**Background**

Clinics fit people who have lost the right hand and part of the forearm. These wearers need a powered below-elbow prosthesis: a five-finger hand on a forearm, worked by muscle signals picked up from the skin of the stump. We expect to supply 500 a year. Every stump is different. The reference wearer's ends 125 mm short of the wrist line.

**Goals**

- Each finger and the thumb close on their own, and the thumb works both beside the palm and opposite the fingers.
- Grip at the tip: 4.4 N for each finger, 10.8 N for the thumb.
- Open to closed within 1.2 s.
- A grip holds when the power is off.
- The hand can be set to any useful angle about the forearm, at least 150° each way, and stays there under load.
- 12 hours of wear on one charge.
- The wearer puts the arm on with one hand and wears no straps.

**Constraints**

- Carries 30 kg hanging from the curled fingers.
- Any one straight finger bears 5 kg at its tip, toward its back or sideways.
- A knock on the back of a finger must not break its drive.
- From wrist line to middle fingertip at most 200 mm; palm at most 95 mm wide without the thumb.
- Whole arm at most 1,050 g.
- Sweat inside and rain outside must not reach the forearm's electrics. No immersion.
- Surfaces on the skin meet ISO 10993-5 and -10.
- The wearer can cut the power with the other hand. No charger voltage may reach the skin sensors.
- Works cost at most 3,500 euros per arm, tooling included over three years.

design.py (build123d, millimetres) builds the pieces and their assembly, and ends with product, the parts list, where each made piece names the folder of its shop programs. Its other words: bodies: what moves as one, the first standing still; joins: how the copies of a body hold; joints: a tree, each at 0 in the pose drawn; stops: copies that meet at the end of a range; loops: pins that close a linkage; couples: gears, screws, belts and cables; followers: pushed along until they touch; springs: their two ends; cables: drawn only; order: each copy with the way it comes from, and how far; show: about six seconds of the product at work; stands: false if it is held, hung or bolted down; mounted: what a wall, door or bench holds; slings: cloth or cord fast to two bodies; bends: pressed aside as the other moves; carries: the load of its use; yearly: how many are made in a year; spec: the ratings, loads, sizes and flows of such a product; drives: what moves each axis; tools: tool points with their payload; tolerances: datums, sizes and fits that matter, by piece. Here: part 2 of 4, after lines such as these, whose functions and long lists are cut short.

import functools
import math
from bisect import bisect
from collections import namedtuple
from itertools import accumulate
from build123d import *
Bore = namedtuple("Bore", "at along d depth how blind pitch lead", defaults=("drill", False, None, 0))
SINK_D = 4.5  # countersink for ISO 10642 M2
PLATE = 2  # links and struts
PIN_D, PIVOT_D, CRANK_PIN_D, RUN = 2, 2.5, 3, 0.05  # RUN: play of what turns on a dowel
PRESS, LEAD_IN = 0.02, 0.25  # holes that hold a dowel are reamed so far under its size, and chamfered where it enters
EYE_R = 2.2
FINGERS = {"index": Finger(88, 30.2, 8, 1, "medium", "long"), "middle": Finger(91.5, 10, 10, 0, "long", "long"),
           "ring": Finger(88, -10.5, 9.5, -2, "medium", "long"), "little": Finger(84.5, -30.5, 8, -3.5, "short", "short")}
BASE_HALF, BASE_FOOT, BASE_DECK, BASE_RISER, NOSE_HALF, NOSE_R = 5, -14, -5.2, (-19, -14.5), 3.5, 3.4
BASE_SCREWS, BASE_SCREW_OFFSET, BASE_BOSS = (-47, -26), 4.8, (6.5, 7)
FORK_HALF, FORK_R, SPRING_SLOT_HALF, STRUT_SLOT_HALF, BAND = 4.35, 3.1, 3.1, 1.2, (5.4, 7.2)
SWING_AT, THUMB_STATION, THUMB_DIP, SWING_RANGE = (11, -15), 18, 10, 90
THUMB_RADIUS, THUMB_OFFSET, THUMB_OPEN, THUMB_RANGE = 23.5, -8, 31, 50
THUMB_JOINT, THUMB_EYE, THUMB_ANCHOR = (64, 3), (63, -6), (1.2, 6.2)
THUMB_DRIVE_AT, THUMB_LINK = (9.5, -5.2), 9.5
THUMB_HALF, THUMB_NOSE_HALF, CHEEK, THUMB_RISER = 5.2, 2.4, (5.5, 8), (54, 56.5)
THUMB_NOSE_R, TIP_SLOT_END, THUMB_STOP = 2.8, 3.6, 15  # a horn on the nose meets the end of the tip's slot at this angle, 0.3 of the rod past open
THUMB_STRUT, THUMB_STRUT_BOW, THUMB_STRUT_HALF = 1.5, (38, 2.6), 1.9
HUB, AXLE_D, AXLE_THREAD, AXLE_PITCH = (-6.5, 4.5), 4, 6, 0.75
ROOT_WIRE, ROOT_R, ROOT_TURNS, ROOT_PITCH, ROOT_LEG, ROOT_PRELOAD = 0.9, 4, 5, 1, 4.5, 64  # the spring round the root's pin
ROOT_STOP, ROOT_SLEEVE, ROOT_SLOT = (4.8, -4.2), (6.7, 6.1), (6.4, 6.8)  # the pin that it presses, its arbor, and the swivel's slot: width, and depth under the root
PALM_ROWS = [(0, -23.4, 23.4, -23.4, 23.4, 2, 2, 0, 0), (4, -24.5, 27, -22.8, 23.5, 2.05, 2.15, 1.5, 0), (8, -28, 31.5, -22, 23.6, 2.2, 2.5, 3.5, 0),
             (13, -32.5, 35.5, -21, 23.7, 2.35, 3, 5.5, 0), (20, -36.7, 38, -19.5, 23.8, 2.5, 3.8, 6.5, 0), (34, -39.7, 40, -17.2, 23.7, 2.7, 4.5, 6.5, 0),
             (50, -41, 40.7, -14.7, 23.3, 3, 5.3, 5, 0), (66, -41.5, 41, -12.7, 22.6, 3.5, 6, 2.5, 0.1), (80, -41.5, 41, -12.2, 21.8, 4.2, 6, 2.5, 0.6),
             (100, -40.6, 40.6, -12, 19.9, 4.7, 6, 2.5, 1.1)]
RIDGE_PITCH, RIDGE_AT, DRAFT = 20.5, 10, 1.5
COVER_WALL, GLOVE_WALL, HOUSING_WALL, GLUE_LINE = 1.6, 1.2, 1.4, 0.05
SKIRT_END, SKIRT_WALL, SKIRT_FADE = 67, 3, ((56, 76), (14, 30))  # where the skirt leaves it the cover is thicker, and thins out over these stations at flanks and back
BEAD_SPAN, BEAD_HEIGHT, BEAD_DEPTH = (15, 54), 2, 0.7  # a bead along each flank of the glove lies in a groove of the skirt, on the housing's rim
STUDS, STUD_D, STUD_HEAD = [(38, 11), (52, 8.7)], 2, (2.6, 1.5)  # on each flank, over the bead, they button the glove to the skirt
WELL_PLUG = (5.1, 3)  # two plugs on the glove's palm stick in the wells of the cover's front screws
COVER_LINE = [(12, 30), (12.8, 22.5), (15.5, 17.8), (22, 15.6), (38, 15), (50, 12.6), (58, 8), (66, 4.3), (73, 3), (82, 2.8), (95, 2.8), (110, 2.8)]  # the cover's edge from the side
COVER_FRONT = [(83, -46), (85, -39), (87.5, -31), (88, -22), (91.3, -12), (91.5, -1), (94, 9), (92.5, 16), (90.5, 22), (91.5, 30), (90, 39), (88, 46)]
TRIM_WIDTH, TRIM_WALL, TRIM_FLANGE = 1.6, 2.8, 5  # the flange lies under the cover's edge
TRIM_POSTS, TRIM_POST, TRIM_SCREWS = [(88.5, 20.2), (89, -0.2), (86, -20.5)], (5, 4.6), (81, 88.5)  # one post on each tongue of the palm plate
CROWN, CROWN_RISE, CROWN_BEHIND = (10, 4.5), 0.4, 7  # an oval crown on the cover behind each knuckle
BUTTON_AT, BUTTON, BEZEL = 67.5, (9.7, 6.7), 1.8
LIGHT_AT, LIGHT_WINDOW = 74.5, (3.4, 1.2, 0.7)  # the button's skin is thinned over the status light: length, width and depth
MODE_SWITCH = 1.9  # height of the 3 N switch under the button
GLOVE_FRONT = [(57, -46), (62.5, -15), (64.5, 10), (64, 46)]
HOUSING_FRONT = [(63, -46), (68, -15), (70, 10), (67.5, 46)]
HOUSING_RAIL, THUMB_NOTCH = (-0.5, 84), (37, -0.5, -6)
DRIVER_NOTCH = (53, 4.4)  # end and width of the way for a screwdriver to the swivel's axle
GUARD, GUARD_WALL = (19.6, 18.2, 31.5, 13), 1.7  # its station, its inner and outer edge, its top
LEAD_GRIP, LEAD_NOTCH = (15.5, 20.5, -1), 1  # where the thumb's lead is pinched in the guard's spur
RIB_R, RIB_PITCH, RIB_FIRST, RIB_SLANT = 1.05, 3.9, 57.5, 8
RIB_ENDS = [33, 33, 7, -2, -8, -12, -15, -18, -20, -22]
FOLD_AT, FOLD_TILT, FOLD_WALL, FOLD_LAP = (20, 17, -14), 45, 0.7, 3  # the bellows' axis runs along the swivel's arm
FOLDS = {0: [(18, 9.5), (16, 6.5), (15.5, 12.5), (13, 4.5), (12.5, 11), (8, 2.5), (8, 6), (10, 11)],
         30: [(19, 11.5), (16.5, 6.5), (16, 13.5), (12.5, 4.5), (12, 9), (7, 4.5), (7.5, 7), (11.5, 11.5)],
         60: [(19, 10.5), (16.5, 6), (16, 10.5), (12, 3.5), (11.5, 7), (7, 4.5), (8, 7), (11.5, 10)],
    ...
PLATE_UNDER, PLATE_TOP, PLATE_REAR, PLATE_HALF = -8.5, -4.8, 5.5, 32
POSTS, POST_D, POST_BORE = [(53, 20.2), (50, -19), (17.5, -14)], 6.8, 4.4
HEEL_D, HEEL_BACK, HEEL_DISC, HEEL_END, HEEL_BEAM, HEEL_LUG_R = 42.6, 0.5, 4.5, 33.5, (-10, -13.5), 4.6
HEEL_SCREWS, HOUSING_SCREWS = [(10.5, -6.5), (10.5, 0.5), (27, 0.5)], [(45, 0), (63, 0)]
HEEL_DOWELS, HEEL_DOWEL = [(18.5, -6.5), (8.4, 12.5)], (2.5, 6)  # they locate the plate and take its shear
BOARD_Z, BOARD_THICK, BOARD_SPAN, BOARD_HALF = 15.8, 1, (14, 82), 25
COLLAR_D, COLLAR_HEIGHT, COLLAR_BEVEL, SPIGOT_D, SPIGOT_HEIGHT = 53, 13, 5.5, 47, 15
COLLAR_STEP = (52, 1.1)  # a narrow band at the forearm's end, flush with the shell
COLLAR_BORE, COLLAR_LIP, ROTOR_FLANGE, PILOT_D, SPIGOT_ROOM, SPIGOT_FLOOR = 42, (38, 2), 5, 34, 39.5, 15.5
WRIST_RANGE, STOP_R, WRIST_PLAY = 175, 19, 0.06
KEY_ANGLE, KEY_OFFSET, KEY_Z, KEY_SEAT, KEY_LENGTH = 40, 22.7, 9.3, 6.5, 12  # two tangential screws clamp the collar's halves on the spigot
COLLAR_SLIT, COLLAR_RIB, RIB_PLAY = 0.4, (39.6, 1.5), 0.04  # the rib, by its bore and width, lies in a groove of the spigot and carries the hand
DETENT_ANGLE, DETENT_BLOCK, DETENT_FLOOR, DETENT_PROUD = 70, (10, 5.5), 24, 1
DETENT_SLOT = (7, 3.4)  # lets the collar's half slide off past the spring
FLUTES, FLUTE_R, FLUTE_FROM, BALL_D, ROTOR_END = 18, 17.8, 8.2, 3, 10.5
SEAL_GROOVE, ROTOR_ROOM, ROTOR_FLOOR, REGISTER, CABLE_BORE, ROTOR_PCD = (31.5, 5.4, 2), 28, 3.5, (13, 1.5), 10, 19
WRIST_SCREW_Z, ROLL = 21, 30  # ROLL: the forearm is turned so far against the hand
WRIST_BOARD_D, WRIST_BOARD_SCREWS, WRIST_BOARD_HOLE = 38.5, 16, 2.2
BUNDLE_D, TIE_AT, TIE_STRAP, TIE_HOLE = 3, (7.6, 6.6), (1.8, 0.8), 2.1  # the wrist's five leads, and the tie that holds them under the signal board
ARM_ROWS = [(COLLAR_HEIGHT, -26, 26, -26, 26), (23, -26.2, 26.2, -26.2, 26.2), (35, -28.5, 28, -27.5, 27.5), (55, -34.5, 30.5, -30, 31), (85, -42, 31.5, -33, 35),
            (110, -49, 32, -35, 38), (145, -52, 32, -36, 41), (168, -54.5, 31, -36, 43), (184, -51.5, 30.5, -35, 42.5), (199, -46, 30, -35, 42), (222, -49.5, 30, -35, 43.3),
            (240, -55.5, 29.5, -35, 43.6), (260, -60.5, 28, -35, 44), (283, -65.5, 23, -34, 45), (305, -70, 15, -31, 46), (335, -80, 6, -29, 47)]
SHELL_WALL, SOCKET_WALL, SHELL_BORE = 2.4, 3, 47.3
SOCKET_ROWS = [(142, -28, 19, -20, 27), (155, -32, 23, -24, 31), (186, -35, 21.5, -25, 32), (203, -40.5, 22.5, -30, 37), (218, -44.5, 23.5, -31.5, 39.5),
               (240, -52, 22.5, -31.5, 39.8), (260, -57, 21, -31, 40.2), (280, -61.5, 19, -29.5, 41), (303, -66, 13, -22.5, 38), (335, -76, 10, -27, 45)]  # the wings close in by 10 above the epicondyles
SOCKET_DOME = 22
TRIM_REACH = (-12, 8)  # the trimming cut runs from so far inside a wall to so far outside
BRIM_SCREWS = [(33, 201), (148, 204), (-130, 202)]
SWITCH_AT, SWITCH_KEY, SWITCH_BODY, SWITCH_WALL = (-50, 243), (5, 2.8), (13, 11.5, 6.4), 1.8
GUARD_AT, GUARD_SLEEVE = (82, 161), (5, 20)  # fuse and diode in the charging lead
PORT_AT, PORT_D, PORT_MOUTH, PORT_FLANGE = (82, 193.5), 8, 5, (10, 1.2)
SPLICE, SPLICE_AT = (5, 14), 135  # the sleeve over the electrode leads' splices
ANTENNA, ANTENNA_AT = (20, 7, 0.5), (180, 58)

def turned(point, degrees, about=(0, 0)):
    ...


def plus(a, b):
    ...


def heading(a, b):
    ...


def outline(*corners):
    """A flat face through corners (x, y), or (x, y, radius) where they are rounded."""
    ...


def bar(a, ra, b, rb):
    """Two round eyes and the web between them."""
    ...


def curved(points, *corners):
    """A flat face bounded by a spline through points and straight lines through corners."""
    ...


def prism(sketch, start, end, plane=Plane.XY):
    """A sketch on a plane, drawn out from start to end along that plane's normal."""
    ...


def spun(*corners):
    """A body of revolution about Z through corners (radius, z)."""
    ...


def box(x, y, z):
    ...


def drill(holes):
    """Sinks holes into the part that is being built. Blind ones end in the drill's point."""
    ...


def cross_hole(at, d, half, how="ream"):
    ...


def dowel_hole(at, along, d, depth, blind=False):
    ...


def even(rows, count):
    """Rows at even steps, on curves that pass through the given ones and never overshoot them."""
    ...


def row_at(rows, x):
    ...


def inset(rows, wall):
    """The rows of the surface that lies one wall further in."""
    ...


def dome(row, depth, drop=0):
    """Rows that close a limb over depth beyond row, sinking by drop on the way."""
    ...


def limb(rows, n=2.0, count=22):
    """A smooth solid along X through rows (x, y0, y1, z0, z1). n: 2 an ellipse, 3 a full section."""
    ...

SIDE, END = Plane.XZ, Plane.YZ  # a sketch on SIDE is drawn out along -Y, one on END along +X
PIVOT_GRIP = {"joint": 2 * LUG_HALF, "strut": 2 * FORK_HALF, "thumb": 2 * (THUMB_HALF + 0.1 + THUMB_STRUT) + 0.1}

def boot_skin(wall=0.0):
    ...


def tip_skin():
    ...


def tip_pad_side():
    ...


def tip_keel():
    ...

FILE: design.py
def tip_slot():
    """Room for the body's nose, and under it a narrower one that holds the link's pivot close to the link."""
    with BuildPart() as slot:
        add(box((40, THUMB_JOINT[0] + TIP_SLOT_END), (THUMB_JOINT[1] - 5.2, 14), (-THUMB_NOSE_HALF - 0.2, THUMB_NOSE_HALF + 0.2)))
        add(box((40, THUMB_EYE[0] + 3.4), (-14, 0), (-STRUT_SLOT_HALF, STRUT_SLOT_HALF)))
    return slot.part


TIP_HOLES = [cross_hole(THUMB_JOINT, PIVOT_D, PIVOT_GRIP["thumb"] / 2), cross_hole(THUMB_EYE, PIVOT_D, THUMB_HALF)]


@functools.cache
def tip_solid():
    (jx, jy), (ex, ey) = THUMB_JOINT, THUMB_EYE
    with BuildPart() as tip:
        add(tip_skin())
        add(tip_pad_side(), mode=Mode.SUBTRACT)
        add(prism(outline((50, 12), (jx - 3, 12), (jx - 4.2, jy, 5), (ex - 2.8, ey + 1, 3), (ex - 2, ey - 6), (50, ey - 6)), -15, 15), mode=Mode.SUBTRACT)
        add([tip_keel(), Pos(*THUMB_EYE, -THUMB_HALF) * Solid.make_cylinder(2.7, 2 * THUMB_HALF)])
        for side in (-1, 1):
            add(prism(outline((50, 3), (ex + 3.4, -2.2, 2.5), (ex + 3.4, -14), (50, -14)), *sorted((side * THUMB_HALF, side * 15))), mode=Mode.SUBTRACT)
            add(Solid.make_cylinder(2.5, 5, Plane((jx, jy, side * PIVOT_GRIP["thumb"] / 2), z_dir=(0, 0, side))), mode=Mode.SUBTRACT)
    return tip.part


def make_thumb_tip():
    with BuildPart() as tip:
        add(tip_solid())
        add(tip_slot(), mode=Mode.SUBTRACT)
        drill(TIP_HOLES)
    return tip.part


def make_thumb_pad():
    with BuildPart() as pad:
        add(tip_skin())
        add(tip_pad_side(), mode=Mode.INTERSECT)
        add(tip_keel(), mode=Mode.SUBTRACT)
    return pad.part


THUMB_LINK_HOLES = [cross_hole((0, 0), PIN_D + RUN, PLATE / 2), cross_hole((THUMB_LINK, 0), PIVOT_D, PLATE / 2)]
THUMB_STRUT_HOLES = [cross_hole(at, PIVOT_D, THUMB_STRUT / 2) for at in (THUMB_ANCHOR, THUMB_EYE)]


def make_thumb_link():
    with BuildPart() as link:
        extrude(bar((0, 0), 2.1, (THUMB_LINK, 0), 2.3), amount=PLATE / 2, both=True)
        drill(THUMB_LINK_HOLES)
    return link.part


def make_thumb_strut():
    """Ties the tip to the swivel, so that the root closes with the tip; bowed to pass the sleeve's pads."""
    with BuildPart() as strut:
        with BuildSketch():
            add(bar(THUMB_ANCHOR, 2.3, THUMB_STRUT_BOW, THUMB_STRUT_HALF))
            add(bar(THUMB_STRUT_BOW, THUMB_STRUT_HALF, THUMB_EYE, 2.3))
        extrude(amount=THUMB_STRUT / 2, both=True)
        drill(THUMB_STRUT_HOLES)
    return strut.part


# The swivel: X lies along its axis, Y points to the thumb's root.
SWIVEL_ROOT = (0, THUMB_RADIUS)
SWIVEL_ANCHOR = plus(SWIVEL_ROOT, turned(THUMB_ANCHOR, THUMB_OPEN))
SWIVEL_HOLES = [Bore((HUB[0], 0, 0), (1, 0, 0), AXLE_D, HUB[1] - HUB[0], "ream"),
                *[Bore((*at, THUMB_OFFSET + THUMB_HALF), (0, 0, -1), d, 2 * THUMB_HALF, "ream") for at, d in ((SWIVEL_ROOT, PIVOT_D + RUN), (SWIVEL_ANCHOR, PIVOT_D))]]
SWIVEL_CRANK, SWIVEL_WINDOW = 25, ((8, -3.7), (11.5, -5.4), 2.6)  # the arm's slant, and the window that lightens it


SWIVEL_TAPER = 9  # the arm narrows from here on


def swivel_crank():
    """The swivel as it is seen along its axle."""
    stop = [turned((along, PLATE_UNDER - SWING_AT[1]), THUMB_DIP) for along in (2, 4.5)]  # this face meets the palm plate
    knee = lambda side: ((side * THUMB_HALF / math.cos(math.radians(SWIVEL_CRANK)) - THUMB_OFFSET - side * THUMB_HALF) / math.tan(math.radians(SWIVEL_CRANK)), THUMB_OFFSET + side * THUMB_HALF)
    end = SWIVEL_ANCHOR[1] + 3.5
    with BuildPart() as crank:
        with BuildSketch(END.offset(HUB[0])):
            Circle(THUMB_HALF)
            add(outline(turned((0, -THUMB_HALF), -SWIVEL_CRANK), (*knee(-1), 3), (end, knee(-1)[1]), (end, knee(1)[1]), (*knee(1), 2.1), (*turned((4.5, THUMB_HALF), -SWIVEL_CRANK), 2.1),
                        *stop[::-1], turned((THUMB_HALF, 0), 100)))
            add(bar(SWIVEL_WINDOW[0], SWIVEL_WINDOW[2], SWIVEL_WINDOW[1], SWIVEL_WINDOW[2]), mode=Mode.SUBTRACT)
            with Locations((THUMB_RADIUS - ROOT_SLOT[1], THUMB_OFFSET)):
                RectangleRounded(end, ROOT_SLOT[0], 2.1, align=(Align.MIN, Align.CENTER), mode=Mode.SUBTRACT)
        extrude(amount=HUB[1] - HUB[0])
    return crank.part


def swivel_blank():
    with BuildPart() as swivel:
        add(swivel_crank())
        with BuildSketch():
            add(outline((HUB[0], -SWIVEL_TAPER), (HUB[1], -SWIVEL_TAPER), (HUB[1], SWIVEL_TAPER), (2.8, 16, 3), (4, THUMB_RADIUS), (SWIVEL_ANCHOR[0] - EYE_R, SWIVEL_ANCHOR[1]),
                        (-5.5, 20), (-5.5, 15, 3), (HUB[0], SWIVEL_TAPER)))
            add(bar(SWIVEL_ROOT, 4, SWIVEL_ANCHOR, EYE_R))
        extrude(amount=20, both=True, mode=Mode.INTERSECT)
    return swivel.part


def make_thumb_swivel():
    with BuildPart() as swivel:
        add(swivel_blank())
        drill(SWIVEL_HOLES)
    return swivel.part


def leg_angle(pin, d, side):
    """Where a leg leaves the thumb's spring, to lie against the inner side of a pin."""
    return heading((0, 0), pin) + side * math.degrees(math.acos((ROOT_R + (ROOT_WIRE + d) / 2) / math.hypot(*pin)))


ROOT_ENDS = (leg_angle(THUMB_ANCHOR, PIVOT_D - 0.04, -1), leg_angle(ROOT_STOP, PIN_D, 1))
ROOT_WIND = 360 * ROOT_TURNS + ROOT_ENDS[0] - ROOT_ENDS[1]
ROOT_HALF = ROOT_WIND / 360 * ROOT_PITCH / 2
ROOT_TIPS = [(*turned((ROOT_R, -side * ROOT_LEG), angle), side * ROOT_HALF) for side, angle in zip((-1, 1), ROOT_ENDS)]


def make_thumb_spring():
    """A torsion spring between the struts' pivot and a pin in the body. It presses the thumb open, as a grip does, so every pin, the screw's collar and its thread lie on their working sides.

    It gives 36 N mm open, where the thumb's weight asks 25, and 77 N mm shut: 550 to 1170 MPa inside the coils."""
    with BuildPart() as spring:
        Cylinder(ROOT_R + ROOT_WIRE / 2, 2 * ROOT_HALF + ROOT_WIRE)
        Cylinder(ROOT_R - ROOT_WIRE / 2, 2 * ROOT_HALF + ROOT_WIRE, mode=Mode.SUBTRACT)
        for side, angle, tip in zip((-1, 1), ROOT_ENDS, ROOT_TIPS):
            add(Solid.make_cylinder(ROOT_WIRE / 2 - 0.01, ROOT_LEG, Plane(tip, z_dir=(*turned((0, side), angle), 0))))
    return spring.part


def make_root_sleeve():
    """Keeps the thumb's spring centred on the root's pin."""
    return make_ring(PIVOT_D + RUN, *ROOT_SLEEVE)


FRICTION_WASHER, PRESSURE_PLATE, DISC_SPRINGS = (4.3, 10, 0.8), 1, (4.2, 12, 4.2)  # bore, outside and height; the springs as set, 0.6 under their free height
HUB_REAR, HUB_FRONT = THUMB_STATION + HUB[0], THUMB_STATION + HUB[1]
DISCS_AT = HUB_FRONT + FRICTION_WASHER[2] + PRESSURE_PLATE
LUG_GAP = (HUB_REAR - FRICTION_WASHER[2], DISCS_AT + DISC_SPRINGS[2] + 0.3)
AXLE_LENGTH, AXLE_HEAD, AXLE_SLOT = 21.5, 5, (1, 1.2)
AXLE = [(0, -AXLE_LENGTH), (AXLE_D / 2 - 0.4, -AXLE_LENGTH), (AXLE_D / 2 - 0.02, 0.4 - AXLE_LENGTH), (AXLE_D / 2 - 0.02, 0), (AXLE_THREAD / 2 - 0.2, 0), (AXLE_THREAD / 2, 0.2),
        (AXLE_THREAD / 2, AXLE_HEAD - 0.4), (AXLE_THREAD / 2 - 0.4, AXLE_HEAD), (0, AXLE_HEAD)]


def make_swivel_axle():
    """Its shoulder presses the disc springs, which sets the swing's friction. It takes none of the swing's torque; a weak thread-locker keeps the setting, and lets it be set again."""
    with BuildPart() as axle:
        add(spun(*AXLE))
        add(box((-AXLE_THREAD, AXLE_THREAD), (-AXLE_SLOT[0] / 2, AXLE_SLOT[0] / 2), (AXLE_HEAD - AXLE_SLOT[1], AXLE_HEAD)), mode=Mode.SUBTRACT)
    return axle.part


def make_pressure_plate():
    """Lies between the disc springs and the front friction washer; its flats bear on heel and palm plate, so that it doesn't turn."""
    flats = (SWING_AT[0] - HEEL_STOP_Y - RUN, PLATE_UNDER - SWING_AT[1] - RUN)
    r = DISC_SPRINGS[1] / 2
    with BuildPart() as plate:
        with BuildSketch():
            add(outline((-flats[0], -r, 3), (r, -r, r), (r, flats[1], 1), (-flats[0], flats[1], 1)))
            Circle(DISC_SPRINGS[0] / 2, mode=Mode.SUBTRACT)
        extrude(amount=PRESSURE_PLATE)
    return plate.part


# ======================================================================== palm
def palm_point(row, t, lean=0.0):
    """A point of the palm's section: t runs from 0 on the thumb's side over the back to 180, and on under the palm to 360."""
    x, y0, y1, z0, z1, back, palm, mid, ridges = row
    c, s = math.cos(math.radians(t)), round(math.sin(math.radians(t)), 9)
    power, high = (back, z1 - mid) if s >= 0 else (palm, z0 - mid)
    r = (abs(c) ** power + abs(s) ** power) ** (1 / power)
    rise = abs(s) / r
    y = (y0 + y1) / 2 + ((y1 - y0) / 2 - lean * abs(high) * rise) * c / r
    ridge = ridges * rise ** 4 * (math.cos(2 * math.pi * (y - RIDGE_AT) / RIDGE_PITCH) - 0.3) if s > 0 else 0
    return Vector(x, y, mid + high * rise + ridge)


def palm_section(row, lean):
    edges = []
    for start, way in ((0, 1), (180, -1)):
        fine = [palm_point(row, start + k / 2, lean) for k in range(361)]
        run = [0, *accumulate((b - a).length for a, b in zip(fine, fine[1:]))]
        count = 24 if way > 0 else 18
        spots = [(bisect(run, s := run[-1] * k / count) - 1, s) for k in range(1, count)]
        points = [fine[0], *(fine[i] + (fine[i + 1] - fine[i]) * ((s - run[i]) / (run[i + 1] - run[i])) for i, s in spots), fine[-1]]
        ways = [Vector(0, -way * lean, way * up).normalized() * (run[-1] / count) for up in (1, -1)]
        edges.append(Edge.make_spline(points, ways, parameters=list(range(count + 1)), scale=False))
    return Wire(edges)


PALM_LEAN = math.tan(math.radians(DRAFT + 1))


def palm_loft(rows, beyond):
    rows = [(rows[0][0] - beyond, *rows[0][1:]), *rows[2:-2:2], (rows[-1][0] + beyond, *rows[-1][1:])]
    return Solid.make_loft([palm_section(row, PALM_LEAN) for row in rows])


@functools.cache
def palm_skin(wall=0.0):
    """The hand's outer surface, or the one that lies so far inside it; inner ones run past both ends."""
    rows = even(PALM_ROWS, 40)
    return palm_loft(inset(rows, wall), 0.2 * wall)


@functools.cache
def cover_inside():
    def blend(thin, thick, k, span):
        share = min(max((span[1] - thin[0]) / (span[1] - span[0]), 0), 1)
        return thin[k] + (thick[k] - thin[k]) * share ** 2 * (3 - 2 * share)
    pairs = zip(*[inset(even(PALM_ROWS, 40), wall) for wall in (COVER_WALL, SKIRT_WALL)])
    return palm_loft([(a[0], blend(a, b, 1, SKIRT_FADE[0]), blend(a, b, 2, SKIRT_FADE[0]), a[3], blend(a, b, 4, SKIRT_FADE[1]), *a[5:]) for a, b in pairs], 0.2 * COVER_WALL)


def back_height(station, across, wall=0.0):
    row = inset([row_at(PALM_ROWS, station + k) for k in (-1, 0, 1)], wall)[1]
    return min((palm_point(row, t / 2, PALM_LEAN) for t in range(361)), key=lambda p: abs(p.Y - across)).Z


def shifted(line, by):
    return [(x + by, y) for x, y in line]


def behind(line):
    """All that lies on the wrist's side of a line across the hand."""
    return prism(curved(line, (line[-1][0], 70), (-20, 70), (-20, -70), (line[0][0], -70)), -60, 60)


def over_cover_line():
    return prism(curved(COVER_LINE, (COVER_LINE[-1][0], 70), (COVER_LINE[0][0], 70)), -80, 80, SIDE)


def oval(grow, z0, z1, taper=0.0):
    """The button's outline, grown all round."""
    return Solid.make_loft([Wire.make_ellipse(BUTTON[0] + g, BUTTON[1] + g, Plane((BUTTON_AT, 0, z))) for g, z in ((grow, z0), (grow - taper, z1))], ruled=True)


BOARD_TOP = BOARD_Z + BOARD_THICK
BUTTON_TOP = round(back_height(BUTTON_AT, 0), 1) + 0.5
BUTTON_FLANGE = BUTTON_TOP - 3
COVER_BOSS_D, COVER_PILOT = 4.6, 1.7


def cover_bosses():
    """Screw bosses, and the ring that bears on the button's flange."""
    with BuildPart() as bosses:
        for at in POSTS:
            top = back_height(*at) - 1
            add(Pos(*at) * spun((0, BOARD_TOP), (COVER_BOSS_D / 2 - 0.1, BOARD_TOP), (COVER_BOSS_D / 2, top), (0, top)))
        add(oval(1.2, BUTTON_FLANGE, BUTTON_TOP - 1.25, -0.1))
    return bosses.part


def cover_pilots():
    return [Pos(*at, BOARD_TOP) * Solid.make_cone(COVER_PILOT / 2 + 0.04, COVER_PILOT / 2 - 0.02, back_height(*at) - 1.4 - BOARD_TOP) for at in POSTS]


def cover_bezel():
    return oval(BEZEL + 1.8, BUTTON_TOP - 2.3, BUTTON_TOP - 0.1, 2.8)


def button_window():
    return oval(0.2, BUTTON_FLANGE - 1, BUTTON_TOP + 1, 0.2)


def cover_crowns():
    row = (0, -0.7 * CROWN[1], 0.7 * CROWN[1], -6 * CROWN_RISE, 0)
    crown, crowns = limb(dome(row, -0.7 * CROWN[0])[::-1] + [row] + dome(row, 0.7 * CROWN[0])), []
    for finger in FINGERS.values():
        x, y = finger.station - CROWN_BEHIND, 0.95 * finger.across
        slope = (back_height(x + 2, y) - back_height(x - 2, y), back_height(x, y + 2) - back_height(x, y - 2))
        crowns.append(Plane((x, y, back_height(x, y)), x_dir=(4, 0, slope[0]), z_dir=(-slope[0], -slope[1], 4)).offset(CROWN_RISE) * crown)
    return crowns


def cover_back():
    with BuildPart() as back:
        add(palm_skin())
        add(over_cover_line(), mode=Mode.INTERSECT)
        add(behind(COVER_FRONT), mode=Mode.INTERSECT)
        add([cover_bezel(), *cover_crowns()])
    return back.part


def skirt_room():
    """The skirt backs the glove from the cover's edge down to the housing's rim, and back to the wrist."""
    with BuildPart() as room:
        add(box((HOUSING_REAR, SKIRT_END), (-60, 60), (-10, 40)))
        add(over_housing_rim(), mode=Mode.INTERSECT)
    return room.part


def grooved_skin(wall, floor, play=0.0):
    """The surface that lies one wall in, with the grooves for the glove's beads, from floor above the housing's rim."""
    with BuildPart() as skin:
        add(palm_skin(wall))
        with BuildPart(mode=Mode.SUBTRACT):
            add(box((BEAD_SPAN[0] - play, BEAD_SPAN[1] + play), (-60, 60), (-10, 40)))
            add(Pos(0, 0, floor) * over_housing_rim(), mode=Mode.INTERSECT)
            add(Pos(0, 0, BEAD_HEIGHT + play) * over_housing_rim(), mode=Mode.SUBTRACT)
            add(palm_skin(wall + BEAD_DEPTH), mode=Mode.SUBTRACT)
    return skin.part


def stud_planes():
    """Where the glove's studs leave the skirt's inside, with Z inward."""
    planes = []
    for x, z in STUDS:
        row = inset([row_at(PALM_ROWS, x + k) for k in (-1, 0, 1)], SKIRT_WALL)[1]
        for side, start in ((1, 0), (-1, 180)):
            y = min((palm_point(row, start + side * t / 2, PALM_LEAN) for t in range(120)), key=lambda p: abs(p.Z - z)).Y
            planes.append(Plane((x, y, z), x_dir=(0, 0, 1), z_dir=(0, -side, 0)))
    return planes


def stud_holes():
    return [plane.offset(-SKIRT_WALL) * Solid.make_cone(STUD_D / 2 + 0.1, STUD_D / 2 - 0.03, SKIRT_WALL + 1) for plane in stud_planes()]


def skirt_outside():
    return grooved_skin(HOUSING_IN, -1, GLUE_LINE)


def make_back_cover():
    with BuildPart() as cover:
        add(skirt_outside())
        add(skirt_room(), mode=Mode.INTERSECT)
        add(cover_back())
        add(cover_inside(), mode=Mode.SUBTRACT)
        add(cover_bosses())
        add([button_window(), *cover_pilots(), *stud_holes()], mode=Mode.SUBTRACT)
    return cover.part


def button_outside():
    with BuildPart() as outside:
        add(oval(1.2, BOARD_TOP, BUTTON_FLANGE))
        add(oval(0, BUTTON_FLANGE, BUTTON_TOP, 0.15))
        with BuildSketch(Plane((LIGHT_AT, 0, BUTTON_TOP))):
            SlotOverall(*LIGHT_WINDOW[:2], rotation=90)
        extrude(amount=-LIGHT_WINDOW[2], taper=5, mode=Mode.SUBTRACT)
    return outside.part


def button_hollow():
    with BuildPart() as hollow:
        add(oval(0.2, BOARD_TOP, BUTTON_FLANGE - 0.7, 0.3))
        add(oval(-1.4, BUTTON_FLANGE - 0.7, BUTTON_TOP - 1.6, 0.3))
        add(Pos(BUTTON_AT, 0) * spun((0, BOARD_TOP + MODE_SWITCH + 0.2), (1.4, BOARD_TOP + MODE_SWITCH + 0.2), (1.6, BUTTON_TOP - 1), (0, BUTTON_TOP - 1)), mode=Mode.SUBTRACT)
    return hollow.part


def make_button():
    """A keypad: its skirt stands on the board, and its plunger over the mode switch. Its silicone is tinted, and lets the status light through where it is thinned."""
    with BuildPart() as button:
        add(button_outside())
        add(button_hollow(), mode=Mode.SUBTRACT)
    return button.part


TRIM_HOLES = [Bore((x, TRIM_POSTS[1][1], PLATE_TOP), (0, 0, 1), 2, 5.2, "tap", True) for x in TRIM_SCREWS]
TRIM_FOOT = (TRIM_SCREWS[0] - TRIM_POST[0] / 2, 3.5)  # the middle post's foot: its rear face and its top


def trim_posts():
    """They stand on the palm plate between the fingers."""
    with BuildPart() as posts:
        with BuildSketch(Plane.XY.offset(PLATE_TOP)):
            with Locations(*TRIM_POSTS):
                Rectangle(*TRIM_POST)
        extrude(amount=30)
        add(palm_skin(TRIM_WALL - 0.8), mode=Mode.INTERSECT)
        add(trim_foot(PLATE_TOP, TRIM_FOOT[1]))
    return posts.part


def trim_foot(z0, z1):
    x, y = TRIM_POSTS[1]
    return box((TRIM_FOOT[0], x), (y - TRIM_POST[1] / 2, y + TRIM_POST[1] / 2), (z0, z1))


def trim_casting():
    with BuildPart() as trim:
        add(palm_skin())
        add(over_cover_line(), mode=Mode.INTERSECT)
        add(behind(shifted(COVER_FRONT, TRIM_WIDTH + 0.1)), mode=Mode.INTERSECT)
        add(behind(shifted(COVER_FRONT, -TRIM_FLANGE)), mode=Mode.SUBTRACT)
        add(palm_skin(TRIM_WALL), mode=Mode.SUBTRACT)
        with BuildPart(mode=Mode.SUBTRACT):  # the rebate for the cover
            add(behind(shifted(COVER_FRONT, 0.1)))
            add(palm_skin(COVER_WALL + 0.1), mode=Mode.SUBTRACT)
        add(trim_posts())
    return trim.part


def make_knuckle_trim():
    """The metal rim along the cover's front edge: an angle section on three posts."""
    with BuildPart() as trim:
        add(trim_casting())
        drill(TRIM_HOLES)
    return trim.part


HOUSING_IN = GLOVE_WALL + GLUE_LINE
HOUSING_RIM = [(r[0], r[7] - 0.3) for r in even(PALM_ROWS, 24)]
HOUSING_REAR = 5.5


def over_housing_rim():
    return prism(curved(HOUSING_RIM, (130, HOUSING_RIM[-1][1]), (130, 70), (-30, 70), (-30, HOUSING_RIM[0][1])), -90, 90, SIDE)


def housing_cuts():
    """The open wrist, the notch for the thumb, and the room for the fingers' links."""
    with BuildPart() as front:
        add(prism(outline((50, -40), (120, -40), (120, 40), (HOUSING_RAIL[1], 40), (HOUSING_RAIL[1], HOUSING_RAIL[0]), (50, HOUSING_RAIL[0])), -60, 60, SIDE))
        add(behind(HOUSING_FRONT), mode=Mode.SUBTRACT)
    with BuildPart() as notch:
        with BuildSketch(Plane.XY.offset(-25)):
            add(outline((-10, -60), (HOUSING_REAR + 0.5, -60), (HOUSING_REAR + 0.5, THUMB_NOTCH[1], 3), (THUMB_NOTCH[0] + 0.5, THUMB_NOTCH[1], 8), (THUMB_NOTCH[0] + 0.5, 60), (-10, 60)))
        extrude(amount=50, taper=1)
        with BuildSketch(Plane((THUMB_NOTCH[0], SWING_AT[0], -25))):
            SlotOverall(2 * (DRIVER_NOTCH[0] - THUMB_NOTCH[0]), DRIVER_NOTCH[1])
        extrude(amount=25 + PLATE_UNDER, taper=1)
        add(box((HOUSING_REAR, 50), (GUARD[1], 70), (THUMB_NOTCH[2], 30)), mode=Mode.SUBTRACT)
    return [front.part, notch.part]


POST_SEAT, HOUSING_SEAT = BOARD_Z - 1.6, PLATE_UNDER - 2.5


def housing_posts():
    """Hollow posts that carry the board, and bosses under the palm plate."""
    with BuildPart() as posts:
        for at in POSTS:
            add(Pos(*at) * spun((0, -25), (POST_D / 2 + 0.6, -25), (POST_D / 2 + 0.25, PLATE_UNDER), (POST_D / 2, PLATE_UNDER), (POST_D / 2 - 0.4, BOARD_Z), (0, BOARD_Z)))
        for at in HOUSING_SCREWS:
            add(Pos(*at) * spun((0, -25), (3.9, -25), (3.5, PLATE_UNDER), (0, PLATE_UNDER)))
        add(palm_skin(HOUSING_IN + HOUSING_WALL / 2), mode=Mode.INTERSECT)
    return posts.part


def housing_guard():
    """Props the wall over the thumb on the palm plate, and keeps the thumb's lead from the index finger's gears; a notch in its spur grips the lead."""
    (station, inner, outer, top), (x, y, z), foot = GUARD, LEAD_GRIP, THUMB_NOTCH[2]
    with BuildPart() as guard:
        for corner, size, height in (((station - GUARD_WALL / 2, inner), (GUARD_WALL, 25), top), ((x - 2.5, y - GUARD_WALL / 2), (station - x + 2.5, GUARD_WALL), z + 2)):
            with BuildSketch(Plane.XY.offset(foot)):
                with Locations(corner):
                    Rectangle(*size, align=Align.MIN)
            extrude(amount=height - foot, taper=0.8)
        add(prism(outline((outer, 4), (50, 4), (50, top), (outer - 1, top)), 0, 30, END), mode=Mode.SUBTRACT)
        add(box((x - LEAD_NOTCH / 2, x + LEAD_NOTCH / 2), (y - 2, y + 2), (z - 0.7, top)), mode=Mode.SUBTRACT)
        add(palm_skin(HOUSING_IN + HOUSING_WALL / 2), mode=Mode.INTERSECT)
    return guard.part


def housing_bores():
    return [*[Pos(*at) * spun((0, -30), (POST_BORE / 2 + 0.45, -30), (POST_BORE / 2, POST_SEAT), (1.25, POST_SEAT), (1.22, BOARD_Z + 0.01), (0, BOARD_Z + 0.01)) for at in POSTS],
            *[Pos(*at) * spun((0, -30), (SINK_D / 2 + 0.2, -30), (SINK_D / 2, HOUSING_SEAT), (1.2, HOUSING_SEAT + SINK_D / 2 - 1.2), (1.18, PLATE_UNDER + 0.01), (0, PLATE_UNDER + 0.01)) for at in HOUSING_SCREWS]]


def make_palm_housing():
    with BuildPart() as housing:
        add(palm_skin(HOUSING_IN))
        add(over_housing_rim(), mode=Mode.SUBTRACT)
        add(palm_skin(HOUSING_IN + HOUSING_WALL), mode=Mode.SUBTRACT)
        for room in housing_cuts():
            add(room, mode=Mode.SUBTRACT)
        add([housing_posts(), housing_guard()])
        add(housing_bores(), mode=Mode.SUBTRACT)
    return housing.part


# Frames in the hand's coordinates: the swivel, and the thumb on it.
SWIVEL = Pos(THUMB_STATION, *SWING_AT) * Rot(-THUMB_DIP, 0, 0)
THUMB = SWIVEL * Pos(*SWIVEL_ROOT, THUMB_OFFSET) * Rot(0, 0, THUMB_OPEN)


FOLDING = Location(Plane(FOLD_AT, x_dir=(0, *turned((1, 0), FOLD_TILT)), z_dir=(0, *turned((0, -1), FOLD_TILT))))


def fold_ring(points):
    return Edge.make_spline(list(points), periodic=True, parameters=list(range(len(points) + 1)))

@functools.cache
def fold_lines():
    """Rings of points from the flange on the glove over lip, roots and crests to the flange on the boot."""
    def onto(skin, points, out=0.0, aside=(0, 0)):
        feet = [skin.closest_points(p + Vector(p.X, p.Y).normalized() * aside[0] * FOLD_LAP + Vector(0, 0, aside[1] * FOLD_LAP))[0] for p in points]
        return [foot + skin.normal_at(foot) * out for foot in feet]
    glove, boot = FOLDING.inverse() * palm_skin().faces().sort_by(Axis.Z)[0], FOLDING.inverse() * THUMB * boot_skin().faces().sort_by(SortBy.AREA)[-1]
    rings = [fold_ring(points) for points in zip(*[[Vector(radial(angle, *point)) for point in section] for angle, section in FOLDS.items()])]
    lip, *folds, neck = [[Vector(ring.geom_adaptor().Value(k / 3)) for k in range(3 * len(FOLDS))] for ring in rings]
    return [onto(glove, lip, aside=(0.9, -0.4)), onto(glove, lip), *folds, onto(boot, neck, FOLD_WALL), onto(boot, neck, aside=(0.5, 0.9))]


def bellows_side(side):
    """The rings of the wall's outside (1), on which the roots lie, or of its inside (-1), on which the crests lie. The wall goes round the back of each bend on two rings."""
    lines, rings = fold_lines(), []
    for k, line in enumerate(lines):
        if (k in range(2, len(lines), 2)) == (side > 0):
            rings.append(line)
            continue
        corners = []
        for i, point in enumerate(line):
            along = (line[(i + 1) % len(line)] - line[i - 1]).normalized()
            normals = [along.cross((lines[j][i] - point) * (j - k)).normalized() * side for j in (k - 1, k + 1) if 0 <= j < len(lines)]
            reach = FOLD_WALL * (0.3 - 0.75 * normals[0].dot(normals[1])) * side if len(normals) == 2 else 0
            corners.append([point + normal * FOLD_WALL + normal.cross(along) * reach * way for normal, way in zip(normals, (1, -1))])
        rings += zip(*corners)
    return rings


def ruled(rings):
    edges = [fold_ring(ring) for ring in rings]
    return [Face.make_surface_from_curves(a, b) for a, b in zip(edges, edges[1:])]


def thumb_opening():
    """The glove's hole, inside the bellows' flange."""
    return FOLDING * Solid.extrude(Face(Wire([fold_ring([Vector(p.X, p.Y, -16) for p in fold_lines()[1]])])), (0, 0, 36))


def glove_ribs():
    """Grip ribs across the palm, which wrap round the little finger's edge."""
    ribs, slope = [], math.tan(math.radians(RIB_SLANT))
    for k, end in enumerate(RIB_ENDS):
        path = []
        for t in range(178, 340, 2):
            x = RIB_FIRST - k * RIB_PITCH
            for _ in range(2):
                point = palm_point(row_at(PALM_ROWS, x), t, PALM_LEAN)
                x = RIB_FIRST - k * RIB_PITCH + slope * min(point.Y, 12)
            if point.Y <= end and point.Z < 2:
                path.append(point)
        spine, rings = Edge.make_spline(path), []
        for i in range(count := round(spine.length / 3) + 1):
            centre, along = spine @ (i / (count - 1)), spine % (i / (count - 1))
            rings.append(Wire.make_circle(RIB_R, Plane(centre, x_dir=Vector(1, 0, 0).cross(along), z_dir=along)))
        ribs.append(Solid.make_loft(rings))
    return ribs


@functools.cache
def glove_outside():
    with BuildPart() as glove:
        add(palm_skin())
        add(over_cover_line(), mode=Mode.SUBTRACT)
        add(behind(GLOVE_FRONT), mode=Mode.INTERSECT)
        add(glove_ribs())
    return glove.part


def glove_inside():
    head, length = STUD_HEAD
    with BuildPart() as inside:
        add(grooved_skin(GLOVE_WALL, GLUE_LINE))
        with BuildPart(mode=Mode.SUBTRACT):
            add([plane * spun((0, -1), (head / 2, -1), (head / 2, 0.5), (STUD_D / 2 - 0.2, length), (0, length)) for plane in stud_planes()])
            add(palm_skin(SKIRT_WALL), mode=Mode.INTERSECT)
            add([post(plane, STUD_D, -SKIRT_WALL, 0.8) for plane in stud_planes()])
        for x, y in POSTS[:2]:
            top = row_at(PALM_ROWS, x)[3] + GLOVE_WALL + WELL_PLUG[1]
            add(Pos(x, y) * spun((0, -25), (WELL_PLUG[0] / 2, -25), (WELL_PLUG[0] / 2, top, 0.8), (0, top)), mode=Mode.SUBTRACT)
    return inside.part


def make_glove():
    """With bellows and boot it is one skin, which cuff, beads, studs and plugs hold on without adhesive.

    Unbuttoned, it folds back from the screws of cover and housing; its cuff stretches over the hand when it is changed."""
    with BuildPart() as glove:
        add(glove_outside())
        for room in (glove_inside(), thumb_opening()):
            add(room, mode=Mode.SUBTRACT)
    return glove.part


def make_thumb_bellows():
    """A closed ring of folds, lapped and bonded on glove and boot. On the outer side they hold 43 of rubber, of which the swing draws out 37; no pose stretches it by more than 18%."""
    rings = bellows_side(1) + bellows_side(-1)[::-1]
    with BuildPart() as folds:
        add(Solid(Shell(ruled(rings + rings[:1]))).fix())
    return folds.part


def finger_frame(finger):
    """A finger's coordinates in the hand's."""
    return Pos(finger.station, finger.across, finger.height) * Rot(0, 0, finger.splay) * Rot(90, 0, 0)


def on_finger(finger, x, across=0.0):
    """A place on the palm plate, measured along and across a finger."""
    return plus((finger.station, finger.across), turned((x, across), finger.splay))


def inboard(finger):
    return -math.copysign(BASE_SCREW_OFFSET, finger.across)


BASE_SCREW_PLACES = [(f, on_finger(f, x, inboard(f))) for f in FINGERS.values() for x in BASE_SCREWS]
PLATE_HOLES = [*[Bore((*at, PLATE_UNDER), (0, 0, 1), 2.4, f.height + BASE_FOOT - PLATE_UNDER, "sink") for f, at in BASE_SCREW_PLACES],
               *[Bore((*hole.at[:2], PLATE_UNDER), (0, 0, 1), 2.4, PLATE_TOP - PLATE_UNDER, "sink") for hole in TRIM_HOLES],
               *[Bore((*at, PLATE_TOP), (0, 0, -1), 2, PLATE_TOP - PLATE_UNDER, "tap") for at in HOUSING_SCREWS],
               *[Bore((*at, PLATE_TOP), (0, 0, -1), 2.9, PLATE_TOP - PLATE_UNDER) for at in HEEL_SCREWS],
               *[Bore((*at, PLATE_TOP), (0, 0, -1), HEEL_DOWEL[0] + PRESS, PLATE_TOP - PLATE_UNDER, "ream") for at in HEEL_DOWELS],
               *[Bore((*at, PLATE_TOP), (0, 0, -1), POST_D + 0.2, PLATE_TOP - PLATE_UNDER) for at in POSTS]]


def plate_blank():
    """The inner fingers stand on pads, the outer ones on steps. The front edge runs in tongues between the fingers."""
    side, fingers = PLATE_HALF, list(FINGERS.values())
    back = lambda finger: finger.station + BASE_RISER[1] - 6.5
    edge = [(back(fingers[0]), side, 1)]
    for a, b, (x, _) in zip(fingers, fingers[1:], TRIM_POSTS):
        tip, left, right = x + TRIM_POST[0] / 2, a.across - 7.4, b.across + 7.4
        edge += [(back(a), left, 2.1), (tip, left, 1), (tip, right, 1), (back(b), right, 2.1)]
    edge.append((back(fingers[-1]), -side, 1))
    with BuildPart() as plate:
        with BuildSketch(Plane.XY.offset(PLATE_UNDER)):
            add(outline((PLATE_REAR, -16, 3), (PLATE_REAR, 18, 3), (30, 18, 4), (36, side, 4), *edge, (26.5, -side + 1, 3), (26.5, -21, 3)))
        extrude(amount=PLATE_TOP - PLATE_UNDER)
        for finger in FINGERS.values():
            if finger.height + BASE_FOOT > PLATE_TOP:
                for x in BASE_SCREWS:
                    span = sorted((-1.3 * inboard(finger), 1.45 * inboard(finger)))
                    add(prism(outline(*[(*on_finger(finger, x + a, b), 1) for a, b in ((-3.5, span[0]), (3.5, span[0]), (3.5, span[1]), (-3.5, span[1]))]), PLATE_TOP, finger.height + BASE_FOOT))
            else:
                span = (1.6 * inboard(finger), -3 * inboard(finger))
                add(prism(outline(*[on_finger(finger, x, span[k]) for x, k in ((-80, 0), (0, 0), (0, 1), (-80, 1))]), finger.height + BASE_FOOT, 0), mode=Mode.SUBTRACT)
    return plate.part


def make_palm_plate():
    with BuildPart() as plate:
        add(plate_blank())
        drill(PLATE_HOLES)
    return plate.part


ROTOR_SCREWS = [turned((ROTOR_PCD / 2, 0), angle) for angle in (45, 135, 215, 325)]  # unevenly spaced, to clock the hand
HEEL_HOLES = [Bore((HEEL_BACK, 0, 0), (1, 0, 0), CABLE_BORE, HEEL_DISC - HEEL_BACK), Bore((HEEL_BACK, 0, 0), (1, 0, 0), REGISTER[0], REGISTER[1] + 0.2, "flat", True),
              *[Bore((HEEL_BACK, *at), (1, 0, 0), 3, HEEL_DISC - HEEL_BACK, "tap") for at in ROTOR_SCREWS],
              Bore((HEEL_END, *SWING_AT), (-1, 0, 0), AXLE_D, HEEL_END - HEEL_BACK, "ream"), Bore((HEEL_END, *SWING_AT), (-1, 0, 0), AXLE_THREAD, HEEL_END - LUG_GAP[1], "tap", False, AXLE_PITCH),
              *[Bore((*at, PLATE_UNDER), (0, 0, -1), 2.5, 9, "tap") for at in HEEL_SCREWS],
              *[dowel_hole((*at, PLATE_UNDER), (0, 0, -1), HEEL_DOWEL[0], HEEL_DOWEL[1] / 2 + 0.5, True) for at in HEEL_DOWELS]]
HEEL_STOP_Y, LUG_FILLET = SWING_AT[0] - 7, 1.5


def heel_blank():
    y, z = SWING_AT
    dip = math.radians(THUMB_DIP + SWIVEL_CRANK + SWING_RANGE)
    stop = z + (THUMB_HALF - (y - HEEL_STOP_Y) * math.sin(dip)) / -math.cos(dip)  # the swivel's arm meets this edge
    with BuildPart() as heel:
        with BuildSketch(END.offset(HEEL_DISC)) as beam:
            add(outline((HEEL_BEAM[0], PLATE_UNDER), (HEEL_BEAM[0], HEEL_BEAM[1], 1), (THUMB_NOTCH[1], HEEL_BEAM[1], 3.1), (THUMB_NOTCH[1] + 2.5, stop), (y, stop), (y + HEEL_LUG_R, z), (y + HEEL_LUG_R, PLATE_UNDER)))
            with Locations(SWING_AT):
                Circle(HEEL_LUG_R)
            fillet(beam.vertices().sort_by_distance((y - HEEL_LUG_R, stop, 0))[0], 3.1)
        extrude(amount=HEEL_END - HEEL_DISC)
        with BuildSketch(END.offset(HEEL_BACK)):
            Circle(HEEL_D / 2)
        extrude(amount=HEEL_DISC - HEEL_BACK)
        add(prism(outline((LUG_GAP[0], 30), (LUG_GAP[0], HEEL_STOP_Y, LUG_FILLET), (LUG_GAP[1], HEEL_STOP_Y, LUG_FILLET), (LUG_GAP[1], 30)), -30, 0), mode=Mode.SUBTRACT)
    return heel.part


def make_heel():
    """Joins the wrist's rotor to the palm plate, and carries the thumb's swivel between two lugs."""
    with BuildPart() as heel:
        add(heel_blank())
        drill(HEEL_HOLES)
    return heel.part


BOARD_CORNERS = [(BOARD_SPAN[0], -19), (BOARD_SPAN[0] + 6, -BOARD_HALF), (BOARD_SPAN[1] - 1, -BOARD_HALF), (BOARD_SPAN[1], -BOARD_HALF + 1),
                 (BOARD_SPAN[1], BOARD_HALF - 1), (BOARD_SPAN[1] - 1, BOARD_HALF), (BOARD_SPAN[0] + 6, BOARD_HALF), (BOARD_SPAN[0], 19)]
BOARD_HOLE = 2.7


def make_main_board():
    with BuildPart() as board:
        with BuildSketch():
            add(outline(*BOARD_CORNERS))
            with Locations(*POSTS):
                Circle(BOARD_HOLE / 2, mode=Mode.SUBTRACT)
        extrude(amount=BOARD_THICK)
    return board.part


# ======================================================================== wrist
def radial(angle, r, z):
    return (*turned((r, 0), angle), z)


def keyed(along, side, out=0.0):
    """A place on one of the two screws that close the collar."""
    return (*turned((along, side * (KEY_OFFSET + out)), KEY_ANGLE), KEY_Z)


RIB_Z = COLLAR_HEIGHT - COLLAR_RIB[1]
COLLAR = [(COLLAR_LIP[0] / 2, 0), (SPIGOT_D / 2, 0), (COLLAR_D / 2, COLLAR_BEVEL), (COLLAR_D / 2, COLLAR_HEIGHT - COLLAR_STEP[1]),
          (COLLAR_STEP[0] / 2, COLLAR_HEIGHT - COLLAR_STEP[1]), (COLLAR_STEP[0] / 2, COLLAR_HEIGHT),
          (COLLAR_RIB[0] / 2 + 0.3, COLLAR_HEIGHT), (COLLAR_RIB[0] / 2, COLLAR_HEIGHT - 0.3), (COLLAR_RIB[0] / 2, RIB_Z), (COLLAR_BORE / 2, RIB_Z),
          (COLLAR_BORE / 2, COLLAR_LIP[1]), (COLLAR_LIP[0] / 2, COLLAR_LIP[1])]
KEY_WAY, KEY_MOUTH, KEY_RELIEF = radial(KEY_ANGLE, -1, 0), 17, (0.7, 8.5)  # the cutter steps so far out, at this height, to take off the counterbore's feather edge
COLLAR_SEATS = [Bore(keyed(KEY_MOUTH, side, out), KEY_WAY, 4, KEY_MOUTH - floor, "flat", True) for out, floor in ((0, KEY_SEAT), KEY_RELIEF) for side in (-1, 1)]
COLLAR_HOLES = [Bore(keyed(KEY_SEAT, side), KEY_WAY, 2.2, KEY_SEAT) for side in (-1, 1)]
COLLAR_THREADS = [Bore(keyed(-COLLAR_SLIT / 2, side), KEY_WAY, 2, KEY_LENGTH - KEY_SEAT + 0.5, "tap", True) for side in (-1, 1)]
DETENT = Plane(radial(DETENT_ANGLE, DETENT_FLOOR, KEY_Z), x_dir=radial(DETENT_ANGLE + 90, 1, 0), z_dir=radial(DETENT_ANGLE, 1, 0))
DETENT_CORNER, DETENT_GRIP = 1.6, 0.05


def collar_half(side):
    with BuildPart() as half:
        add(spun(*COLLAR))
        split(bisect_by=Plane((0, 0, 0), z_dir=radial(KEY_ANGLE, side, 0)).offset(COLLAR_SLIT / 2))
    return half.part


def make_collar():
    """The half with the screws' heads and the detent. Lip and rib of both halves hold the rotor on the spigot."""
    with BuildPart() as collar:
        add(collar_half(1))
        with BuildSketch(DETENT):
            RectangleRounded(*DETENT_BLOCK, DETENT_CORNER)
        extrude(amount=5, mode=Mode.SUBTRACT)
        with BuildSketch(DETENT):
            SlotOverall(*DETENT_SLOT)
        extrude(amount=-4, mode=Mode.SUBTRACT)
        drill(COLLAR_SEATS + COLLAR_HOLES)
    return collar.part


def make_collar_cap():
    """The collar's tapped half."""
    with BuildPart() as cap:
        add(collar_half(-1))
        drill(COLLAR_THREADS)
    return cap.part


DETENT_HEIGHT = COLLAR_D / 2 + DETENT_PROUD - DETENT_FLOOR


def make_detent_block():
    """Pressed into the collar behind the detent's spring."""
    with BuildPart() as block:
        with BuildSketch():
            RectangleRounded(DETENT_BLOCK[0] + DETENT_GRIP, DETENT_BLOCK[1] + DETENT_GRIP, DETENT_CORNER + DETENT_GRIP / 2)
        extrude(amount=DETENT_HEIGHT)
        chamfer(block.faces().sort_by(Axis.Z)[-1].edges(), 0.3)
    return block.part


DETENT_SPRING = dict(wire=0.4, outer=2.9, active_coils=5, free_length=6.8, fitted_length=round(DETENT_FLOOR - FLUTE_R - BALL_D / 2 + 0.4, 1))


def make_detent_spring():
    with BuildPart() as spring:
        with BuildSketch():
            Circle(DETENT_SPRING["outer"] / 2)
            Circle(DETENT_SPRING["outer"] / 2 - DETENT_SPRING["wire"], mode=Mode.SUBTRACT)
        extrude(amount=DETENT_SPRING["fitted_length"])
    return spring.part


SPIGOT_END, NECK_R, BOARD_LEDGE = COLLAR_HEIGHT + SPIGOT_HEIGHT, (COLLAR_BORE - 0.04) / 2, 13.5
SPIGOT = [(PILOT_D / 2 + 0.6, ROTOR_FLANGE), (NECK_R - 0.3, ROTOR_FLANGE), (NECK_R, ROTOR_FLANGE + 0.3), (NECK_R, COLLAR_HEIGHT), (SPIGOT_D / 2, COLLAR_HEIGHT), (SPIGOT_D / 2, SPIGOT_END - 0.6),
          (SPIGOT_D / 2 - 0.6, SPIGOT_END), (SPIGOT_ROOM / 2, SPIGOT_END), (SPIGOT_ROOM / 2, SPIGOT_FLOOR), (BOARD_LEDGE + 0.4, SPIGOT_FLOOR), (BOARD_LEDGE, SPIGOT_FLOOR - 0.4), (BOARD_LEDGE, COLLAR_HEIGHT),
          (PILOT_D / 2, COLLAR_HEIGHT), (PILOT_D / 2, ROTOR_FLANGE + 0.6)]
WRIST_SCREW_ANGLES = [ROLL + 90 * k for k in range(4)]
WRIST_BOARD_HOLES = [(side * WRIST_BOARD_SCREWS, 0) for side in (-1, 1)]
STOP_PIN = (5, 1.3)  # length, and how far it stands out
SPIGOT_HOLES = [*[Bore(radial(a, SPIGOT_D / 2, WRIST_SCREW_Z), radial(a, -1, 0), 3, 4.2, "tap") for a in WRIST_SCREW_ANGLES],
                Bore(radial(DETENT_ANGLE, NECK_R, KEY_Z), radial(DETENT_ANGLE, -1, 0), BALL_D + 0.1, 4.4),
                dowel_hole((-STOP_R, 0, ROTOR_FLANGE), (0, 0, 1), PIN_D, STOP_PIN[0] - STOP_PIN[1] + 0.5, True),
                *[Bore((*at, SPIGOT_FLOOR), (0, 0, -1), 2, SPIGOT_FLOOR - COLLAR_HEIGHT, "tap") for at in WRIST_BOARD_HOLES]]
RIB_GROOVE = (COLLAR_RIB[0] - 0.2, RIB_Z - RIB_PLAY)  # its floor, and its wall toward the hand


def make_spigot():
    """Sits in the forearm, bears the rotor and houses the signal board."""
    with BuildPart() as spigot:
        add(spun(*SPIGOT))
        add(Pos(0, 0, RIB_GROOVE[1]) * make_ring(RIB_GROOVE[0], SPIGOT_D, COLLAR_HEIGHT - RIB_GROOVE[1]), mode=Mode.SUBTRACT)
        drill(SPIGOT_HOLES)
    return spigot.part


PILOT_R, FLANGE_R, HUB_R = (PILOT_D - WRIST_PLAY) / 2, COLLAR_BORE / 2 - 0.1, COLLAR_LIP[0] / 2 - 0.1
FLANGE_Z = (COLLAR_LIP[1] + 0.04, ROTOR_FLANGE - 0.04)
REGISTER_R, REGISTER_END = (REGISTER[0] - 0.04) / 2, -HEEL_BACK - REGISTER[1]
ROTOR = [(CABLE_BORE / 2, REGISTER_END), (REGISTER_R - 0.3, REGISTER_END), (REGISTER_R, REGISTER_END + 0.3), (REGISTER_R, -HEEL_BACK), (HUB_R, -HEEL_BACK), (HUB_R, FLANGE_Z[0]), (FLANGE_R, FLANGE_Z[0]),
         (FLANGE_R, FLANGE_Z[1]), (PILOT_R, FLANGE_Z[1]), (PILOT_R, SEAL_GROOVE[1]), (SEAL_GROOVE[0] / 2, SEAL_GROOVE[1]), (SEAL_GROOVE[0] / 2, sum(SEAL_GROOVE[1:])), (PILOT_R, sum(SEAL_GROOVE[1:])),
         (PILOT_R, ROTOR_END - 0.4), (PILOT_R - 0.4, ROTOR_END), (ROTOR_ROOM / 2, ROTOR_END), (ROTOR_ROOM / 2, ROTOR_FLOOR), (CABLE_BORE / 2, ROTOR_FLOOR)]
ROTOR_HOLE, ROTOR_SINK = 3.2, 6.7  # countersink for ISO 10642 M3: the floor under the leads' loop is smooth
ROTOR_HOLES = [Bore((z, y, ROTOR_FLOOR), (0, 0, -1), ROTOR_HOLE, ROTOR_FLOOR + HEEL_BACK, lead=(ROTOR_SINK - ROTOR_HOLE) / 2) for y, z in ROTOR_SCREWS]
STOP_GROOVE = (PIN_D + 0.2, STOP_PIN[1] + 0.2, WRIST_RANGE - 0.3)  # width, depth, half the arc
FLUTE_ANGLES = [DETENT_ANGLE + k * 360 / FLUTES for k in range(FLUTES)]


def make_rotor():
    """Turns with the hand. The wave spring presses it on the collar's lip, the ball clicks in its flutes, and the spigot's pin runs in its groove."""
    with BuildPart() as rotor:
        add(spun(*ROTOR))
        with BuildSketch(Plane.XY.offset(FLUTE_FROM)):
            with PolarLocations(FLUTE_R, FLUTES, DETENT_ANGLE):
                Circle(BALL_D / 2)
        extrude(amount=ROTOR_END, mode=Mode.SUBTRACT)
        with BuildSketch(Plane.XY.offset(FLANGE_Z[1])):
            SlotArc(Edge.make_circle(STOP_R, Plane.XY, 180 - STOP_GROOVE[2], 180 + STOP_GROOVE[2]), STOP_GROOVE[0])
        extrude(amount=-STOP_GROOVE[1], mode=Mode.SUBTRACT)
        drill(ROTOR_HOLES)
    return rotor.part


TIE_HOLES = [plus(TIE_AT, (0, side * (BUNDLE_D + TIE_STRAP[1]) / 2)) for side in (-1, 1)]


def make_signal_board():
    with BuildPart() as board:
        with BuildSketch():
            Circle(WRIST_BOARD_D / 2)
            with Locations(*WRIST_BOARD_HOLES):
                Circle(WRIST_BOARD_HOLE / 2, mode=Mode.SUBTRACT)
            with Locations(*TIE_HOLES):
                Circle(TIE_HOLE / 2, mode=Mode.SUBTRACT)
        extrude(amount=BOARD_THICK)
    return board.part


# ======================================================================== forearm
def on_arm(rows, angle, x, out=0.0):
    """A plane that touches the forearm's surface, with Z outward and X toward the elbow."""
    def point(a, x):
        _, y0, y1, z0, z1 = row_at(rows, x)
        return Vector(x, (y0 + y1 - (y1 - y0) * math.sin(math.radians(a))) / 2, (z0 + z1 + (z1 - z0) * math.cos(math.radians(a))) / 2)
    along = point(angle, x + 2) - point(angle, x - 2)
    return Plane(point(angle, x), x_dir=along, z_dir=(point(angle + 2, x) - point(angle - 2, x)).cross(along)).offset(out)


def trim_ring(rows, line, out):
    points = []
    for angle, x in line:
        _, y0, y1, z0, z1 = row_at(rows, x)
        points.append(Vector(x, (y0 + y1) / 2 - ((y1 - y0) / 2 + out) * math.sin(math.radians(angle)), (z0 + z1) / 2 + ((z1 - z0) / 2 + out) * math.cos(math.radians(angle))))
    steps = [math.hypot(((b[0] - a[0] + 180) % 360 - 180) * 0.7, b[1] - a[1]) for a, b in zip(line, line[1:] + line[:1])]
    return Edge.make_spline(points, periodic=True, parameters=[s / sum(steps) for s in (0, *accumulate(steps))])


def trimmed(solid, rows, line):
    """What is left of a shell on the wrist's side of its trim line."""
    both = solid.split(Face.make_surface_from_curves(*[trim_ring(rows, line, out) for out in TRIM_REACH]), Keep.ALL)
    return min((s for half in both for s in half.solids()), key=lambda s: s.bounding_box().min.X)


def pierced(skin, point, direction):
    """Where a line through a point first meets a limb's surface, and the normal there."""
    face = skin.faces().filter_by(GeomType.BSPLINE)[0]
    return min(face.find_intersection_points(Axis(point, direction)), key=lambda hit: (hit[0] - point).length)


def ring_planes(hits):
    """Planes along a closed line of points and normals, with X along the line."""
    return [Plane(point, x_dir=normal.cross(hits[(k + 1) % len(hits)][0] - hits[k - 1][0]).cross(normal), z_dir=normal) for k, (point, normal) in enumerate(hits)]


def rim_planes(skin, rows, line, count=96):
    """Planes that touch a limb's surface along a trim line."""
    inner, outer = ([Vector(curve.Value(k / count)) for k in range(count)] for curve in [trim_ring(rows, line, out).geom_adaptor() for out in TRIM_REACH])
    return ring_planes([pierced(skin, (a + b) / 2, b - a) for a, b in zip(inner, outer)])


def roll(planes, radius, out):
    """A closed round bead whose centre lies so far over a ring of planes."""
    circles = [Wire.make_circle(radius, Plane(plane.offset(out).origin, x_dir=-plane.y_dir, z_dir=plane.x_dir)) for plane in planes]
    half = len(circles) // 2
    return Solid.make_loft(circles[:half + 1]).fuse(Solid.make_loft(circles[half:] + circles[:1]))


def post(plane, d, z0, z1):
    return Solid.make_cylinder(d / 2, z1 - z0, plane.offset(z0))


WRIST_SEAT = 25.7  # the washers' spot faces, from the axis
WRIST_SCREW_PLANES = [Plane((WRIST_SCREW_Z, *turned((0, WRIST_SEAT), 90 * k)), x_dir=(1, 0, 0), z_dir=(0, *turned((0, 1), 90 * k))) for k in range(4)]
BRIM_BOSS = 2.3  # the socket's bosses lie so far under the washers
BRIM_PLANES = [on_arm(ARM_ROWS, *at, -0.4) for at in BRIM_SCREWS]
SWITCH = on_arm(ARM_ROWS, *SWITCH_AT, 3)
PORT = on_arm(ARM_ROWS, *PORT_AT, 0.3)
CAP_RING, CAP_LID, CAP_WIDTH, CAP_THICK = 12, 8, 4, 1
ANTENNA_LAND = on_arm(ARM_ROWS, *ANTENNA_AT, -SHELL_WALL - 1)
SPLICE_SEAT = on_arm(dome(SOCKET_ROWS[0], -SOCKET_DOME)[::-1] + SOCKET_ROWS, 0, SPLICE_AT, 0.3)
GUARD_LAND = on_arm(ARM_ROWS, *GUARD_AT, -SHELL_WALL - 1.2)
